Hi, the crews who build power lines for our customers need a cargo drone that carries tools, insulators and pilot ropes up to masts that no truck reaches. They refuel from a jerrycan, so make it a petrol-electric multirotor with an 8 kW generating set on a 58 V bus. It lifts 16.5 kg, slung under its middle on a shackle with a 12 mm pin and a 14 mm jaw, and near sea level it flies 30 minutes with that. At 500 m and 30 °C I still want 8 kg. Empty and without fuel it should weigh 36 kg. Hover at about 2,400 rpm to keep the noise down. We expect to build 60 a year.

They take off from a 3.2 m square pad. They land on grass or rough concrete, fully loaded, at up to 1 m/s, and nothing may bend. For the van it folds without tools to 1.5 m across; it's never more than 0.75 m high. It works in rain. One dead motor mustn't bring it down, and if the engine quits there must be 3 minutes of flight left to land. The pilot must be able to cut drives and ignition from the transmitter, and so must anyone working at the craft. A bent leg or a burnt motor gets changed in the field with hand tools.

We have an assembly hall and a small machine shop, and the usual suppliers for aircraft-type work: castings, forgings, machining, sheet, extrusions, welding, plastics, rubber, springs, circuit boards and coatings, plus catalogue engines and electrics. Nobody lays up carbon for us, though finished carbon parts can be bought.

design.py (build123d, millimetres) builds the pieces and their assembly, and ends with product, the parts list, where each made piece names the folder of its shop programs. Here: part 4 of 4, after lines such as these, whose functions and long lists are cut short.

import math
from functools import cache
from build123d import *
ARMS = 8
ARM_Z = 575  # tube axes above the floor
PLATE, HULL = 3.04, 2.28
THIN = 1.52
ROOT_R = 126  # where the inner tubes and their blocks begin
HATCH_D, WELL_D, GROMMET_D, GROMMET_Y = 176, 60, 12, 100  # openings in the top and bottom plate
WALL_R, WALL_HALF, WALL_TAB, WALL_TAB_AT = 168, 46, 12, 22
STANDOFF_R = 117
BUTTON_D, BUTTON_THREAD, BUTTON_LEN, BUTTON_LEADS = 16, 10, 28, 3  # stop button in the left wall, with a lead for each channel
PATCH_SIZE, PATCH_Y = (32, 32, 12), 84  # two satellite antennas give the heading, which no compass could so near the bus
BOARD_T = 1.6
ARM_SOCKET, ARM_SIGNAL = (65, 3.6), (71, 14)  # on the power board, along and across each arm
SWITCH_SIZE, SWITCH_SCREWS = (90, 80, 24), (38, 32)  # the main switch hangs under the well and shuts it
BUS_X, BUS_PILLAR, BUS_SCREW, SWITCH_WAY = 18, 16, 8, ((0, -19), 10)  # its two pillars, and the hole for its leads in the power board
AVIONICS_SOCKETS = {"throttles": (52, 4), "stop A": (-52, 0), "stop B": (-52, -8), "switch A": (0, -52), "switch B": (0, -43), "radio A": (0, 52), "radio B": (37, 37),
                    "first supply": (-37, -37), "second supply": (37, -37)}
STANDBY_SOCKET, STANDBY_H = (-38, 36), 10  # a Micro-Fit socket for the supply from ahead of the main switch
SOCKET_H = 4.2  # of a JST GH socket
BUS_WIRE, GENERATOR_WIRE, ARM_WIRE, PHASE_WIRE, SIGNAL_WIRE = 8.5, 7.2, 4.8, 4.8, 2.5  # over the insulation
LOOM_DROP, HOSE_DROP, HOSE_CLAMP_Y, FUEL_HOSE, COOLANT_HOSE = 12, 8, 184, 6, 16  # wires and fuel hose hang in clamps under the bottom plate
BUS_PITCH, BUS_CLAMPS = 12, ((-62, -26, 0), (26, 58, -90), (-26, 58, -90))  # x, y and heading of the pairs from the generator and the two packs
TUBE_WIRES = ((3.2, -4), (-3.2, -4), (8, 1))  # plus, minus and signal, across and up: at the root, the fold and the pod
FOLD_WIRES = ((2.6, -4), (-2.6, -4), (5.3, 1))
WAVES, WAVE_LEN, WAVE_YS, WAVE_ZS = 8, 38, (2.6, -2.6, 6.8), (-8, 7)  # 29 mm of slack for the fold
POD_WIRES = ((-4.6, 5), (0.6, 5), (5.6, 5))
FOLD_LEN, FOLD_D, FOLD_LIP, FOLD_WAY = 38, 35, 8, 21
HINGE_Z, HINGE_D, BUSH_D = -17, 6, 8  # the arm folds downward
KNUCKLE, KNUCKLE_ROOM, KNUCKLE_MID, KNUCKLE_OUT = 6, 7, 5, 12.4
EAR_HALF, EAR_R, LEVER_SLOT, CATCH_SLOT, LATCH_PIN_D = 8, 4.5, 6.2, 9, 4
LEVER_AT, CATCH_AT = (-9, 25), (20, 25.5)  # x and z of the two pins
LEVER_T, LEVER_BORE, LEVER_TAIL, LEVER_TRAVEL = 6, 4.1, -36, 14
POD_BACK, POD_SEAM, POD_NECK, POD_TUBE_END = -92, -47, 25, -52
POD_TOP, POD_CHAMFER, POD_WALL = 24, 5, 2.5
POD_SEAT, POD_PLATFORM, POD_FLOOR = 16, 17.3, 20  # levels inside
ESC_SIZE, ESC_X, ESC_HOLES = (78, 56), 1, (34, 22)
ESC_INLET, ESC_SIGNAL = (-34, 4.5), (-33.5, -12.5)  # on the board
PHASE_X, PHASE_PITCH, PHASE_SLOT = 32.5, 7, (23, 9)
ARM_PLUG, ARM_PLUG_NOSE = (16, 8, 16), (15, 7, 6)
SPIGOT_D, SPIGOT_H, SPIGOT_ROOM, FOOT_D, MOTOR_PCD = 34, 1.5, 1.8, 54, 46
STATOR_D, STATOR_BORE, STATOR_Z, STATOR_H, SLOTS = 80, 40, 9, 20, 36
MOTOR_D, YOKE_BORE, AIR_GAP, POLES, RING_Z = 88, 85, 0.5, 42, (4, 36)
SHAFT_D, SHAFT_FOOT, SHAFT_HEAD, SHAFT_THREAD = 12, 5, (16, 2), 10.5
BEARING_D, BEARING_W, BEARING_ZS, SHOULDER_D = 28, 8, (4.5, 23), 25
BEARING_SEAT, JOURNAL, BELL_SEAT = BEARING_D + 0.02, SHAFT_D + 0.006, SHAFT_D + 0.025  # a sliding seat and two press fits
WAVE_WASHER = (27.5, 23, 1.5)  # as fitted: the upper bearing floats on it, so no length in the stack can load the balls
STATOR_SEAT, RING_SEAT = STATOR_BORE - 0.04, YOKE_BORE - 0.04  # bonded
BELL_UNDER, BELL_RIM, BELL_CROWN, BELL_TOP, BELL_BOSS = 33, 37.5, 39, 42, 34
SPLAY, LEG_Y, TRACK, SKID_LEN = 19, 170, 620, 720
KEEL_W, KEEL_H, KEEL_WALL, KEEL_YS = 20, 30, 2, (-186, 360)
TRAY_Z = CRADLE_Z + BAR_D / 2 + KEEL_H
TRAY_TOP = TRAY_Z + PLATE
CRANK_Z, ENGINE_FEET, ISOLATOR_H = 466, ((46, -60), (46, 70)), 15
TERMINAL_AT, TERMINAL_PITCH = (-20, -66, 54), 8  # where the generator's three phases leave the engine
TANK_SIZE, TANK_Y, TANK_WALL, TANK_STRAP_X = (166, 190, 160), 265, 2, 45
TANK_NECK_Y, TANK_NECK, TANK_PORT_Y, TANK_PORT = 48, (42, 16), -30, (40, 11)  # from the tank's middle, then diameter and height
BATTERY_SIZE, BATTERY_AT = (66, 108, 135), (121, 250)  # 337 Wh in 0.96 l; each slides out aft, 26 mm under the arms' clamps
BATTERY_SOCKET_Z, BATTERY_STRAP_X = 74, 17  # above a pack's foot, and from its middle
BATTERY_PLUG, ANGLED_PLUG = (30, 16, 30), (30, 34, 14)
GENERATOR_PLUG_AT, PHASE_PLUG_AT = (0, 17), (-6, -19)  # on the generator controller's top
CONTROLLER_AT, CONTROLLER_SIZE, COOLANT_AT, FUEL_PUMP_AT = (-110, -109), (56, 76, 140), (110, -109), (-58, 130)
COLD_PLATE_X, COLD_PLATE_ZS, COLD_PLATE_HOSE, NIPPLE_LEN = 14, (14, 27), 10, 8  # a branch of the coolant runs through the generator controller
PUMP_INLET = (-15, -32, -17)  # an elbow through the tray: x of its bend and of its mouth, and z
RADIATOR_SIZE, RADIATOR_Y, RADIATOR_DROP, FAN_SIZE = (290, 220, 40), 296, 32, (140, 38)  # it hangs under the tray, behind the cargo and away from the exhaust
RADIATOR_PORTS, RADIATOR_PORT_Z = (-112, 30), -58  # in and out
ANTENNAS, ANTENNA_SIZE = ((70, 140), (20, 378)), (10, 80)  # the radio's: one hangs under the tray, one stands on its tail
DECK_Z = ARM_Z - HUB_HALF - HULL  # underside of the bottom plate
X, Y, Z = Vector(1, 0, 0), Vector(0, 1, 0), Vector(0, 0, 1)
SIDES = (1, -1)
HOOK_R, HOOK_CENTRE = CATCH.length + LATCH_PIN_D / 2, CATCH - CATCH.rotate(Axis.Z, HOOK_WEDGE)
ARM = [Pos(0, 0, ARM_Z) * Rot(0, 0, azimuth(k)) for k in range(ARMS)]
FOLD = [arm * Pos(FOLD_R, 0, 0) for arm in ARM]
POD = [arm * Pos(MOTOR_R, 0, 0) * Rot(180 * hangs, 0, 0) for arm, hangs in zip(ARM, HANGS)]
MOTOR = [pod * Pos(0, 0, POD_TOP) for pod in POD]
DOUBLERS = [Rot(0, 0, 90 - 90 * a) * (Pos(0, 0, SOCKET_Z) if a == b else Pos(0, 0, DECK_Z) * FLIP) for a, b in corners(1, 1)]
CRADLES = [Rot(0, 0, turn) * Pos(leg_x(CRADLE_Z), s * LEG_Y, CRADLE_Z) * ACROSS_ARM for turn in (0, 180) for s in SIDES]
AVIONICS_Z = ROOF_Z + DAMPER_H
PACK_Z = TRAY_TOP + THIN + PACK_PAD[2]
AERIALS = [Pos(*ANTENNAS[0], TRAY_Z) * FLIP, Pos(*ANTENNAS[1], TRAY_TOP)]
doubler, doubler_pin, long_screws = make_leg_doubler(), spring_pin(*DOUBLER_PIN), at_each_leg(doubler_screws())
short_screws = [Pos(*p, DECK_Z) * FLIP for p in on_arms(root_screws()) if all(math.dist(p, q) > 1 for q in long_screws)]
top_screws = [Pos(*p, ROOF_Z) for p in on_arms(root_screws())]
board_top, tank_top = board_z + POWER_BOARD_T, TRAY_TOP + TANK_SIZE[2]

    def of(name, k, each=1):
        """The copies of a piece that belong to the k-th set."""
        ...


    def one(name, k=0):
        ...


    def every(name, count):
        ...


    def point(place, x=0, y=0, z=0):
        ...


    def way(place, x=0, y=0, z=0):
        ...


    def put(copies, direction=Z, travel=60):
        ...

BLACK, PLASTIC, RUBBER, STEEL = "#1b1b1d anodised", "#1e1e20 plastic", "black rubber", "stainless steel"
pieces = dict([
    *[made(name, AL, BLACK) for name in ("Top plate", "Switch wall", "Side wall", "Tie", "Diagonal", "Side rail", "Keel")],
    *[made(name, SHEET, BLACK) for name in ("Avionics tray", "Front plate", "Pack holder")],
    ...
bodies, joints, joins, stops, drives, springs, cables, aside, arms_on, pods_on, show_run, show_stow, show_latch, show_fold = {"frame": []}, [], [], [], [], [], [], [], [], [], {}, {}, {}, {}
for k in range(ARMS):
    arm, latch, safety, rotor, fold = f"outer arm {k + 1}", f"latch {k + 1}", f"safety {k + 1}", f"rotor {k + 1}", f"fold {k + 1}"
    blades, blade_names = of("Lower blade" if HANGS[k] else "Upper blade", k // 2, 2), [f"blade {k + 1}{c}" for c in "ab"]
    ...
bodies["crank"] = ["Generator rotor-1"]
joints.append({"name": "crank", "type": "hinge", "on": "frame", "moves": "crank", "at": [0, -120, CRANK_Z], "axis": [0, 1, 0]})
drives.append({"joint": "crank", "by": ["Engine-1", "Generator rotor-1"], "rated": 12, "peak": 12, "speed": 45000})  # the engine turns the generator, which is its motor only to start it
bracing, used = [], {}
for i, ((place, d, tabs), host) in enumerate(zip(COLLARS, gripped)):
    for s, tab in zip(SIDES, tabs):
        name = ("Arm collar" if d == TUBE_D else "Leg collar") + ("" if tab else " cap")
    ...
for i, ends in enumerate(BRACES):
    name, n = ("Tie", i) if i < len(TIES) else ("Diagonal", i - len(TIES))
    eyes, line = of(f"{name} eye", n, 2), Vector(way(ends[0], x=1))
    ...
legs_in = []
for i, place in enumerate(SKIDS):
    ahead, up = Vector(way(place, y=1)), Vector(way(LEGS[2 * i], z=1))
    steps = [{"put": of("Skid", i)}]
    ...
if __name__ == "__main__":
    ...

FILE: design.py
    aside += [
        {"group": "generator set", "steps": [{"put": ["Engine-1", "Generator rotor-1"]}, put(every("Isolator", 4), -Z, 15)]},
        {"group": "front", "steps": [{"put": ["Front plate-1"]}, put(of("Clinch nut", 0, 2), Z, 10), put(of("Clinch nut", 1, 2), -Z, 10)]},
        {"group": "board", "steps": [{"put": ["Power board-1"]}, put(every("Bus terminal", 2), Z, 10)]},
        {"group": "switch wall", "steps": [{"put": ["Switch wall-1"]}, put(["Stop button-1"], -X, 35), put(["Button nut-1"], X, 30)]}]
    avionics, walls = ["Autopilot-1", "Satellite receiver-1", "Radio-1", *every("Satellite antenna", 2)], ["Switch wall-1", *every("Side wall", ARMS - 1)]
    joins += [[copy, plate, "glue"] for copy in walls for plate in ("Bottom plate-1", "Top plate-1")]  # polyurethane sealant
    joins += [[copy, "Power board-1", "solder"] for copy in every("Bus terminal", 2)]
    joins += [[copy, one("Pack holder", i), "glue"] for i in range(2) for copy in of("Pack pad", i, 2)]
    joins += [[copy, "Front plate-1", "press"] for copy in every("Clinch nut", 4)]
    joins += [[copy, "Avionics tray-1", "glue"] for copy in avionics]  # they stick on foam tape
    joins += [[one("Battery plug", i), one("Battery", i), "press"] for i in range(2)]  # sprung contacts and a latch
    joins += [["Generator plug-1", "Generator controller-1", "press"], ["Phase plug-1", "Generator controller-1", "press"], ["Grommet-1", "Bottom plate-1", "snap"]]
    joins += [[copy, "Fuel tank-1", "tie"] for copy in every("Tank strap", 2)]  # closed by hook and loop
    joins += [[copy, one("Battery", i), "tie"] for i in range(2) for copy in of("Battery strap", i, 2)]

    for n in range(len(DOUBLERS)):
        aside.append({"group": f"doubler {n + 1}", "steps": [{"put": of("Leg doubler", n)}, put(of("Doubler pin", n, 2), Z, 10)]})
        joins += [[pin, one("Leg doubler", n), "press"] for pin in of("Doubler pin", n, 2)]
    root_copies = every("Root screw", len(short_screws + top_screws))
    aside.append({"group": "hub", "steps": [
        {"put": ["Bottom plate-1"]}, put(["Grommet-1"], Z, 10), put([*every("Wire clamp", len(BUS_CLAMPS)), "Hose clamp-1"], -Z, 10),
        put(["Membrane vent-1"], -Z, 15), put(["Vent nut-1"], Z, 15), put(["Main switch-1"], -Z, 20), put(every("Switch screw", 4), Z, 15),
        put(every("Board post", 4), Z, 10), put(["@board"], Z, 15), put(every("Power board screw", 4) + every("Bus washer", 2), Z, 15), put(every("Bus screw", 2), Z, 20),
        put(every("Hub standoff", ARMS), Z, 10), put(every("Standoff screw", ARMS), -Z, 15), *arms_on, put(root_copies[:len(short_screws)], -Z, 15),
        *[put([f"@doubler {n + 1}"], -Z, 15) for n in range(len(DOUBLERS))], put(every("Doubler screw", len(long_screws)), -Z, 20),
        put(every("Saddle clamp", ARMS), Z, 25), put(every("Side wall", ARMS - 1), Z, 45), put(["@switch wall"], Z, 45), put(["Top plate-1"], Z, 30),
        put(root_copies[len(short_screws):], Z, 15), put(every("Saddle cap", ARMS), -Z, 20), put(every("Saddle bolt", 2 * ARMS), Z, 35)]})

    # The generator set goes in from the right, between the legs, and comes out that way for overhaul with the hub in place. The packs go in last, from behind.
    order = aside + [
        {"put": ["@cradle side 1"]}, put(every("Crossbar", 2), -X, 30), put(["@cradle side 2"], -X, 30), *[put(of("Crossbar pin", n), Y * place.position.Y, 35) for n, place in enumerate(CRADLES)],
        put(["Keel-1"]), put(every("Keel spacer", 4), Z, 35), put(["Bay tray-1"]), put(every("Keel bolt", 2) + every("Tray screw", 4), Z, 58),
        put(["Cargo eye-1"], -Z, 20), put(every("Cargo screw", 2), Z, 50), *legs_in,
        *[step for i, place in enumerate(AERIALS) for step in (put(of("Radio antenna", i), way(place, z=1), 20), put(of("Antenna nut", i), way(place, z=-1), 15))],
        put(every("Pack holder", 2), Z, 20), put(["Radiator-1"], -Z, 40), put(every("Radiator screw", 4) + every("Pack pad", 4), Z, 60),
        put(["Fuel pump-1", "Fuel tank-1"], Z, 190), put(of("Unit screw", 2, 2), -Z, 20), put(["Filler cap-1"], Z, 20),
        {"put": every("Tank strap", 2), "in_place": "tied"},
        put(["@front"], Z, 20), put(of("Front screw", 0, 2), -Z, 15), put(["@hub"], Z, 50), put(every("Socket screw", 16) + of("Front screw", 1, 2), Z, 20),
        put(every("Band spacer", 2), -Z, 25), put(every("Band screw", 2), -Y, 25),
        {"put": ["@generator set"], "path": [[0, 14, 0], [380, 0, 0]]}, put(every("Isolator screw", 4), -Z, 20),
        {"put": ["Coolant pump-1"], "path": [[0, 0, 29], [120, 0, 0]]}, put(["Generator controller-1"], -X, 90), put(every("Unit screw", 4), -Z, 20),
        {"put": ["Generator plug-1"], "path": [[0, 0, 13], [0, -20, 0], [-90, 0, 0]]}, {"put": ["Phase plug-1"], "path": [[0, 0, 13], [-90, 0, 0]]}, *bracing, *pods_on,
        put(every("Damper", 4), Z, 10), put(["Avionics tray-1"], Z, 15), put(every("Damper screw", 4), Z, 10), put(avionics, Z, 15),
        put(["Cover gasket-1"], Z, 40), put(every("Cover spacer", ARMS), Z, 10), put(["Hub cover-1"], Z, 40), put(every("Hub cover screw", ARMS), Z, 45),
        put(every("Battery", 2), Y, 200), {"put": every("Battery strap", 4), "in_place": "tied"},
        *[{"put": of("Battery plug", i), "path": [[0, -55, 0], [s * 130, 0, 0]]} for i, s in enumerate(SIDES)]]

    # ------------------------------------------------------------ cables and hoses
    def cable(d, finish, *through):
        """through: body, place, and a point and heading in that place's frame."""
        cables.append({"d": d, "finish": finish, "through": [[body, point(place, *at), way(place, *Vector(heading).normalized())] for body, place, at, heading in through]})

    def lead(d, finish, *through):
        cable(d, finish, *[("frame", Location(), at, heading) for at, heading in through])

    RED, BLUE, SIGNAL, HOSE = "red rubber", "blue rubber", "grey rubber", "#2a2a2c rubber"
    socket_top, pad_z = board_top + SOCKET_H, POD_SEAT - BOARD_T
    plug_back, socket_back = POD_TUBE_END - ARM_PLUG[2], POD_SEAM + POD_WALL
    for k in range(ARMS):
        arm = f"outer arm {k + 1}"

        def through_arm(i):
            """Each wire lies in waves before the fold; they pull straight as the arm comes down."""
            (y, z), (low_y, low_z) = TUBE_WIRES[i], FOLD_WIRES[i]
            wave = [("frame", FOLD[k], (-(n + 1) * WAVE_LEN, WAVE_YS[i], WAVE_ZS[n % 2]), X) for n in range(WAVES, -1, -1)]
            return [("frame", ARM[k], (ROOT_R - 1, y, z), X), ("frame", ARM[k], (ROOT_R + 12, y, z), X), *wave,
                    ("frame", FOLD[k], (-FOLD_LIP, low_y, low_z), X), (arm, FOLD[k], (FOLD_LIP, low_y, low_z), X),
                    (arm, POD[k], (POD_BACK, *POD_WIRES[i]), X), (arm, POD[k], (plug_back, *POD_WIRES[i]), X)]

        for i, (s, colour) in enumerate(zip(SIDES, (RED, RUBBER))):
            cable(ARM_WIRE, colour, ("frame", ARM[k], (ARM_SOCKET[0] + 4, s * ARM_SOCKET[1], board_top + 4 - ARM_Z), X), *through_arm(i))
            cable(ARM_WIRE, colour, (arm, POD[k], (socket_back, *POD_WIRES[i]), X), (arm, POD[k], (ESC_X + ESC_INLET[0], -s * ESC_INLET[1], pad_z), (0.4, 0, 0.9)))
        cable(SIGNAL_WIRE, SIGNAL, ("frame", ARM[k], (*ARM_SIGNAL, socket_top - ARM_Z), Z), ("frame", ARM[k], (ARM_SIGNAL[0] + 11, 13.5, 4), (1, -0.1, 0)), *through_arm(2))
        cable(SIGNAL_WIRE, SIGNAL, (arm, POD[k], (socket_back, *POD_WIRES[2]), X), (arm, POD[k], (ESC_X + ESC_SIGNAL[0], -ESC_SIGNAL[1], pad_z - SOCKET_H), (0.5, 0.5, 0.7)))
        for i, colour in zip((-1, 0, 1), (RED, RUBBER, BLUE)):
            cable(PHASE_WIRE, colour, (arm, POD[k], (PHASE_X, i * PHASE_PITCH, POD_SEAT), Z), (arm, MOTOR[k], (PHASE_X, i * PHASE_PITCH, STATOR_Z - 3), Z))

    run_z, cx, cy = DECK_Z - LOOM_DROP, *CONTROLLER_AT  # the loom runs under the bottom plate
    unit_top, (switch_x, switch_y) = TRAY_TOP + CONTROLLER_SIZE[2], (size / 2 for size in SWITCH_SIZE[:2])
    angled_z, half_pitch = unit_top + ANGLED_PLUG[2] / 2, BUS_PITCH / 2
    plug_y, plug_z = BATTERY_AT[1] - BATTERY_SIZE[1] / 2 - BATTERY_PLUG[2], PACK_Z + BATTERY_SOCKET_Z
    for s, colour in zip(SIDES, (RED, RUBBER)):
        x, y, _ = BUS_CLAMPS[0]
        lead(BUS_WIRE, colour, ((cx + GENERATOR_PLUG_AT[0] + s * half_pitch, cy + GENERATOR_PLUG_AT[1] + ANGLED_PLUG[1] / 2, angled_z), Y),
             ((x - 4, y - s * half_pitch, run_z), X), ((-switch_x, y - s * half_pitch, run_z), X))
        for side, (x, y, _) in zip(SIDES, BUS_CLAMPS[1:]):
            lead(BUS_WIRE, colour, ((side * BATTERY_AT[0], plug_y, plug_z + s * half_pitch), -Y), ((side * (92 - s * 4), 112 + s * 6, 502 + s * 3), (-side * 0.8, -0.7, 1)),
                 ((x - side * s * half_pitch, y + 4, run_z), -Y), ((x - side * s * half_pitch, switch_y, run_z), -Y))

    for side, (x, y, _) in zip(SIDES, BUS_CLAMPS[1:]):  # each pack's thermistor, on two cores laced to its wires
        lead(SIGNAL_WIRE, SIGNAL, ((side * (BATTERY_AT[0] + half_pitch), plug_y, plug_z), -Y), ((side * 104, 104, 503), (-side * 0.8, -0.7, 1)),
             ((x + side * 15, y - 2, run_z), (-side * 0.3, -1, 0)), ((x + side * 14, switch_y, run_z), -Y))
    term_x, term_y, term_z = TERMINAL_AT
    phase_x, phase_y = cx + PHASE_PLUG_AT[0] + ANGLED_PLUG[1] / 2, cy + PHASE_PLUG_AT[1]
    for i, colour in zip((-1, 0, 1), (RED, RUBBER, BLUE)):  # an S of 120 mm lets the engine rock on its mounts
        step = i * TERMINAL_PITCH
        lead(GENERATOR_WIRE, colour, ((term_x, term_y + step, CRANK_Z + term_z), -X), ((-66 - step, (term_y + phase_y) / 2, angled_z + 4), (-0.1, -1, 0)), ((phase_x, phase_y + step, angled_z), -X))
    lead(4, SIGNAL, ((cx - 22, cy + 30, unit_top), Z), ((cx - 21, cy + 56, run_z), Y), ((cx + 20, -6, run_z), X), ((-switch_x, -6, run_z), X))  # CAN and ignition cut
    lead(6, SIGNAL, ((cx + 24, cy + 38, unit_top - 5), Y), ((-60, 10, unit_top + 2), (0.4, 1, 0)), ((-30, 50, CRANK_Z + 44), (0.3, 1, -0.3)))  # engine loom
    lead(4, SIGNAL, ((cx + 28, cy - 30, TRAY_TOP + 8), X), ((0, cy - 46, TRAY_TOP + 6), X), ((COOLANT_AT[0] - 25, cy - 20, TRAY_TOP + 8), X))
    under_z, radiator_y = TRAY_Z - 10, RADIATOR_Y - RADIATOR_SIZE[1] / 2
    lead(4, SIGNAL, ((cx + 28, cy + 2, TRAY_TOP + 10), X), ((-44, cy + 10, TRAY_Z), (1, 0.7, -1)), ((-31, -70, under_z), Y), ((-31, 100, under_z), Y),
         ((-30, FUEL_PUMP_AT[1] - 6, TRAY_Z), (0, 0.5, 1)), ((FUEL_PUMP_AT[0] + 13, FUEL_PUMP_AT[1], TRAY_TOP + 16), -X))
    lead(5, SIGNAL, ((cx + 28, cy - 8, TRAY_TOP + 10), X), ((-38, cy - 2, TRAY_Z), (1, 0.7, -1)), ((-20, -70, under_z), Y), ((-20, radiator_y - 10, under_z), Y),
         ((-20, radiator_y + 12, TRAY_Z - RADIATOR_DROP), -Z))  # fans

    def down_to(name):
        return (*AVIONICS_SOCKETS[name], socket_top), -Z

    (way_x, way_y), _ = SWITCH_WAY
    for name, x, z in (("switch A", -2, ARM_Z + 11), ("switch B", 2, ARM_Z + 7)):
        lead(SIGNAL_WIRE, SIGNAL, ((way_x + x, way_y - 1.5, DECK_Z), Z), ((way_x + x, way_y - 1.5, board_top + 6), Z), ((x, (way_y + AVIONICS_SOCKETS[name][1]) / 2 - 1, z), -Y), down_to(name))
    lead(3, RED, ((way_x, way_y + 2.2, DECK_Z), Z), ((way_x, way_y + 2.2, board_top + 8), Z), ((-2, 4, ARM_Z + 16), (-0.4, 1, 0)), ((-24, 26, ARM_Z + 16), (-1, 0.8, 0)),
         ((*STANDBY_SOCKET, board_top + STANDBY_H), -Z))
    button = WALL_R + HULL / 2 - BUTTON_LEN
    for name, s in zip(("stop A", "stop B"), SIDES):
        lead(SIGNAL_WIRE, SIGNAL, ((-button, s * BUTTON_LEADS, ARM_Z), X), ((-STANDOFF_R, s * 7, ARM_Z + 3), X), ((-70, AVIONICS_SOCKETS[name][1], ARM_Z + 9), X), down_to(name))
    shelf = AVIONICS_Z + THIN
    for name, (x, y), d in (("throttles", (16, -34), 3), ("first supply", (-14, -34), SIGNAL_WIRE), ("second supply", (6, -34), SIGNAL_WIRE),
                            ("radio A", (-36, 28), SIGNAL_WIRE), ("radio B", (-31, 28), SIGNAL_WIRE)):
        out, (to_x, to_y) = math.copysign(1, y), AVIONICS_SOCKETS[name]
        middle = (x + to_x) / 2, (out * 52 + to_y) / 2
        lead(d, SIGNAL, ((x, y, shelf + 8), Y * out), ((x, out * 52, shelf - 6), -Z), ((*middle, ARM_Z + 11), (to_x - x, to_y - out * 52, -12)), down_to(name))
    for s, y in ((1, 25), (-1, -28)):  # satellite receiver and radio to the autopilot
        out = math.copysign(1, y)
        lead(SIGNAL_WIRE, SIGNAL, ((s * 38, y, shelf + 10), Y * out), ((s * 24, out * 46, shelf + 13), X * -s), ((s * 10, out * 34, shelf + 15), Y * -out))
    for s in SIDES:
        lead(1.8, RUBBER, ((54, s * 25, shelf + 5), Y * s), ((PATCH_SIZE[0] / 2, s * (PATCH_Y - 4), shelf + 5), -X))
    (near_x, near_y), (tail_x, tail_y), drop_y = *ANTENNAS, LEG_Y - 12
    coax = [[((-48 + 5 * s, 28, shelf + 6), Y), ((-44 + 5 * s, 54, shelf - 8), (0.2, 0.2, -1)), ((-14 + 3 * s, 84, ARM_Z + 5), (1, 1, -0.6)), ((s * SIGNAL_WIRE, GROMMET_Y, DECK_Z + 6), -Z),
             ((s * SIGNAL_WIRE, GROMMET_Y, DECK_Z - 3), -Z), ((18 + 3 * s, 130, run_z - 4), (0.3, 1, 0)), ((27 + 3 * s, drop_y, run_z - 30), -Z), ((27 + 3 * s, drop_y, TRAY_TOP + 46), -Z)] for s in SIDES]
    lead(SIGNAL_WIRE, RUBBER, *coax[0], ((near_x, near_y, TRAY_Z + 12), -Z))
    lead(SIGNAL_WIRE, RUBBER, *coax[1], ((24, 146, TRAY_Z), -Z), ((tail_x, LEG_Y, TRAY_Z - 22), Y), ((tail_x, tail_y - 14, TRAY_Z - 22), Y), ((tail_x, tail_y, TRAY_TOP - 12), Z))

    port_y, hose_z = TANK_Y + TANK_PORT_Y - TANK_PORT[0] / 2, DECK_Z - HOSE_DROP
    lead(3, SIGNAL, ((10, port_y + 2.7, hose_z), -Y), ((11, GROMMET_Y + 40, hose_z + 2), -Y), ((11, GROMMET_Y, hose_z), -Y), ((6, switch_y, run_z), -Y))  # level sensor
    lead(FUEL_HOSE, "#c9a23a rubber", ((0, port_y, hose_z), -Y), ((0, HOSE_CLAMP_Y - 8, hose_z), -Y), ((-44, 146, tank_top - 22), (-0.7, -0.4, -1)), ((*FUEL_PUMP_AT, TRAY_TOP + 72), -Z))
    lead(FUEL_HOSE, "#c9a23a rubber", ((FUEL_PUMP_AT[0], FUEL_PUMP_AT[1] - 13, TRAY_TOP + 50), -Y), ((-52, 90, CRANK_Z - 14), (0.5, -0.3, 1)), ((-22, 85, CRANK_Z + 10), X))
    # Coolant: pump, right cylinder, left cylinder, radiator, pump. At 0.25 m3/s of air and 62 K the core sheds 8.5 kW.
    (inlet_x, outlet_x), port_z = RADIATOR_PORTS, TRAY_Z + RADIATOR_PORT_Z
    lead(COOLANT_HOSE, HOSE, ((COOLANT_AT[0] - 8, COOLANT_AT[1] + 8, CRANK_Z + 8), (-0.4, 1, 0)), ((80, -40, CRANK_Z + 8), (-0.2, 1, 0)))
    # A branch from the pump, ahead of the cylinders, takes the generator controller's 175 W back to the vessel: 2 l/min, which keeps its plate 15 K over the coolant.
    nipple_x, nipple_y, bend = cx + COLD_PLATE_X, cy - CONTROLLER_SIZE[1] / 2 - NIPPLE_LEN, 3 * COLD_PLATE_HOSE
    for z in (TRAY_TOP + height for height in COLD_PLATE_ZS):
        lead(COLD_PLATE_HOSE, HOSE, ((nipple_x, nipple_y, z), -Y), ((nipple_x + bend, nipple_y - bend, z), X), ((COOLANT_AT[0] - bend, nipple_y - bend, z), X), ((COOLANT_AT[0], nipple_y, z), Y))
    lead(COOLANT_HOSE, HOSE, ((56, -15, CRANK_Z - 25), (-0.3, 0, -1)), ((0, -15, CRANK_Z - 67), -X), ((-56, -15, CRANK_Z - 25), (-0.3, 0, 1)))
    lead(COOLANT_HOSE, HOSE, ((-80, 7, CRANK_Z + 22), Y), ((-96, 62, CRANK_Z + 16), (-0.3, 1, -0.4)), ((inlet_x, 114, TRAY_TOP + 24), -Z), ((inlet_x, 114, TRAY_Z - 2), -Z),
         ((inlet_x, LEG_Y, port_z), Y), ((inlet_x, radiator_y, port_z), Y))
    lead(COOLANT_HOSE, HOSE, ((outlet_x, radiator_y, port_z), -Y), ((outlet_x, LEG_Y - 14, port_z), -Y), ((outlet_x - 4, 40, TRAY_TOP + PUMP_INLET[2]), -Y),
         ((outlet_x - 4, -57, TRAY_TOP + PUMP_INLET[2]), -Y), ((COOLANT_AT[0] + PUMP_INLET[1], COOLANT_AT[1], TRAY_TOP + PUMP_INLET[2]), X))

    product = {
        "name": "Heavy-lift hybrid octocopter, cargo multirotor drone",
        "yearly": 60,
        "pieces": pieces, "bodies": bodies, "joins": joins, "joints": joints, "stops": stops, "springs": springs, "drives": drives, "order": order,
        # Rails:  58 V 336 A   at the peak: 138 A from the generator controller and 99 A from each of two 14S packs in parallel, each by a keyed 180 A plug and two 16 mm2 wires
        #                      to the main switch, whose two pillars are bolted to two terminals in the power board
        #         58 V 1 A     standby, fused in the main switch ahead of its cut, by a lead and socket of its own: it stays on through a stop, and while the drives are dead
        #         12 V 1 A     fused converter on the standby rail, for the radio
        #         5 V 1 A      twice: a fused converter on the standby rail and one on the bus, each to its own input of the autopilot, which feeds the satellite receiver
        #         12 V 15 A    generator controller, for ignition, injector, throttle servos, both pumps and both fans
        #         12 V, 3.3 V  on each speed controller, for its gate drivers and its processor
        # Motors 1 to 8:  each has a 60 A fuse and an XT60 socket on the power board, two 4 mm2 wires, a keyed plug at its pod, and there a speed controller with three 4 mm2 phase leads.
        #                 The controller holds 3,200 rpm at most, draws 42 A at the peak, and limits the phases to 54 A by a shunt; throttle (3.3 V) and telemetry run in a three-core cable.
        #                 The motors have no brake and no encoder: the controller reads the back voltage.
        # Generator:      three phase leads to a plug on the generator controller, which also starts the engine and is cooled by its coolant; crank and coolant sensors, ignition, injector and servos share one loom.
        # Pumps and fans: a two-core cable each from the generator controller.
        # Sensors:        inertial sensors and barometer in the autopilot; satellite receiver (place and heading, from two antennas) and radio on its serial ports; bus voltage from a divider.
        #                 One CAN line through the main switch carries its three currents, the packs' temperatures, the fuel level, and the engine's start, stop, speed, temperature and faults.
        #                 Each pack's thermistor reaches the main switch by its plug and a two-core lead; over 50 C the switch stops charging that pack and the pilot is warned.
        # Stop:           two closed loops, A and B, each in leads and plugs of its own, run from the main switch through a contact of the stop button and a latching relay of the radio, and back.
        #                 The button (for work on the ground) and the guarded keys of transmitter and hand-held stop (from a safe distance) each open both; the switch then cuts the 58 V to all eight drives and the ignition.
        #                 One open loop (a broken core, a loose plug) cuts at once on the ground, under 20 A; in flight it is reported and cuts after the landing, and the other loop still stops.
        #                 The switch is off at power-up and stays off after a cut, until both loops are closed and the pilot resets it over CAN.
        "cables": cables,
        # Take-off:       42.9 kg with wires and coolant, 3.2 kg of petrol and the full load make 62.6 kg; hover, pumps and fans then take 7.6 of the set's 8 kW, and 7.0 as the tank runs dry after 37 minutes.
        #                 At 500 m and 30 C the set gives 7.1 kW, and 56 kg, which take 6.8, are the limit. The packs carry only climbs, gusts and the landing after an engine failure.
        "tools": [{"on": "Cargo eye-1", "at": [0, 0, TRAY_Z - KEEL_H - 34], "payload_kg": 16.5}],
        "carries": [{"on": ["Cargo eye-1"], "newtons": 162}],
        "balances": True,
        "tolerances": {
            "Motor base": {"general": "ISO 2768-mK", "datums": [[FOOT_D / 2 - 2, 0, 0], [SPIGOT_D / 2, 0, -0.5]],
                           "features": [*[{"at": [BEARING_SEAT / 2, 0, z + BEARING_W / 2], "size": "JS6", "position": 0.03, "ra": 0.8} for z in BEARING_ZS],
                                        {"at": [STATOR_SEAT / 2, 0, STATOR_Z + STATOR_H / 2], "size": "js7", "position": 0.04},
                                        *[{"at": [(SHOULDER_D + BEARING_D) / 4, 0, z], "place": 0.05} for z in (BEARING_ZS[0] + BEARING_W, BEARING_ZS[1] - WAVE_WASHER[2])]]},
            "Motor shaft": {"general": "ISO 2768-mK", "datums": [[SHAFT_D / 2 + 1, 0, BELL_TOP]],
                            "features": [{"at": [d / 2, 0, z], "size": "js6", "ra": 0.8} for d, z in ((JOURNAL, BEARING_ZS[1]), (BELL_SEAT, BELL_RIM))]},
            "Motor bell": {"general": "ISO 2768-mK", "datums": [[BELL_BOSS / 2 - 2, 0, BELL_TOP], [SHAFT_D / 2, 0, BELL_RIM]],
                           "features": [{"at": [SHAFT_D / 2, 0, BELL_RIM], "size": "JS6", "ra": 0.8}, {"at": [RING_SEAT / 2, 0, RING_Z[1] - 1], "size": "js7", "position": 0.04}]},
            **{name: {"general": "ISO 2768-mK", "datums": [[0, FOLD_D / 2 - 3, 0], [hinge / 2, y, HINGE_Z]],
                      "features": [{"at": [hinge / 2, y, HINGE_Z], "size": "H7", "position": 0.06}, {"at": [x + LATCH_PIN_D / 2, EAR_HALF - 1, z], "size": "H8", "position": 0.1}]}
               for name, (x, z), hinge, y in (("Inner sleeve", LEVER_AT, BUSH_D, 0), ("Outer sleeve", CATCH_AT, HINGE_D, KNUCKLE_OUT - 3))},
            "Latch lever": {"general": "ISO 2768-mK", "datums": [[0, 4, LEVER_T / 2], [LEVER_BORE / 2, 0, 0]], "features": [{"at": [LEVER_BORE / 2, 0, 0], "size": "H9"}, {"at": [HOOK_CENTRE.X + HOOK_R, HOOK_CENTRE.Y, 0], "size": "JS10", "position": 0.06}]}},
        "show": [{"move": {**show_run, "crank": 2880}, "seconds": 3, "steady": True}, {"move": show_stow, "seconds": 1.2}, {"move": show_latch, "seconds": 0.3}, {"move": show_fold, "seconds": 1.5}],
        "spec": {"grams": 36000, "volts": 58, "watts": 8000, "use": "outdoor", "rpm": 2400}}
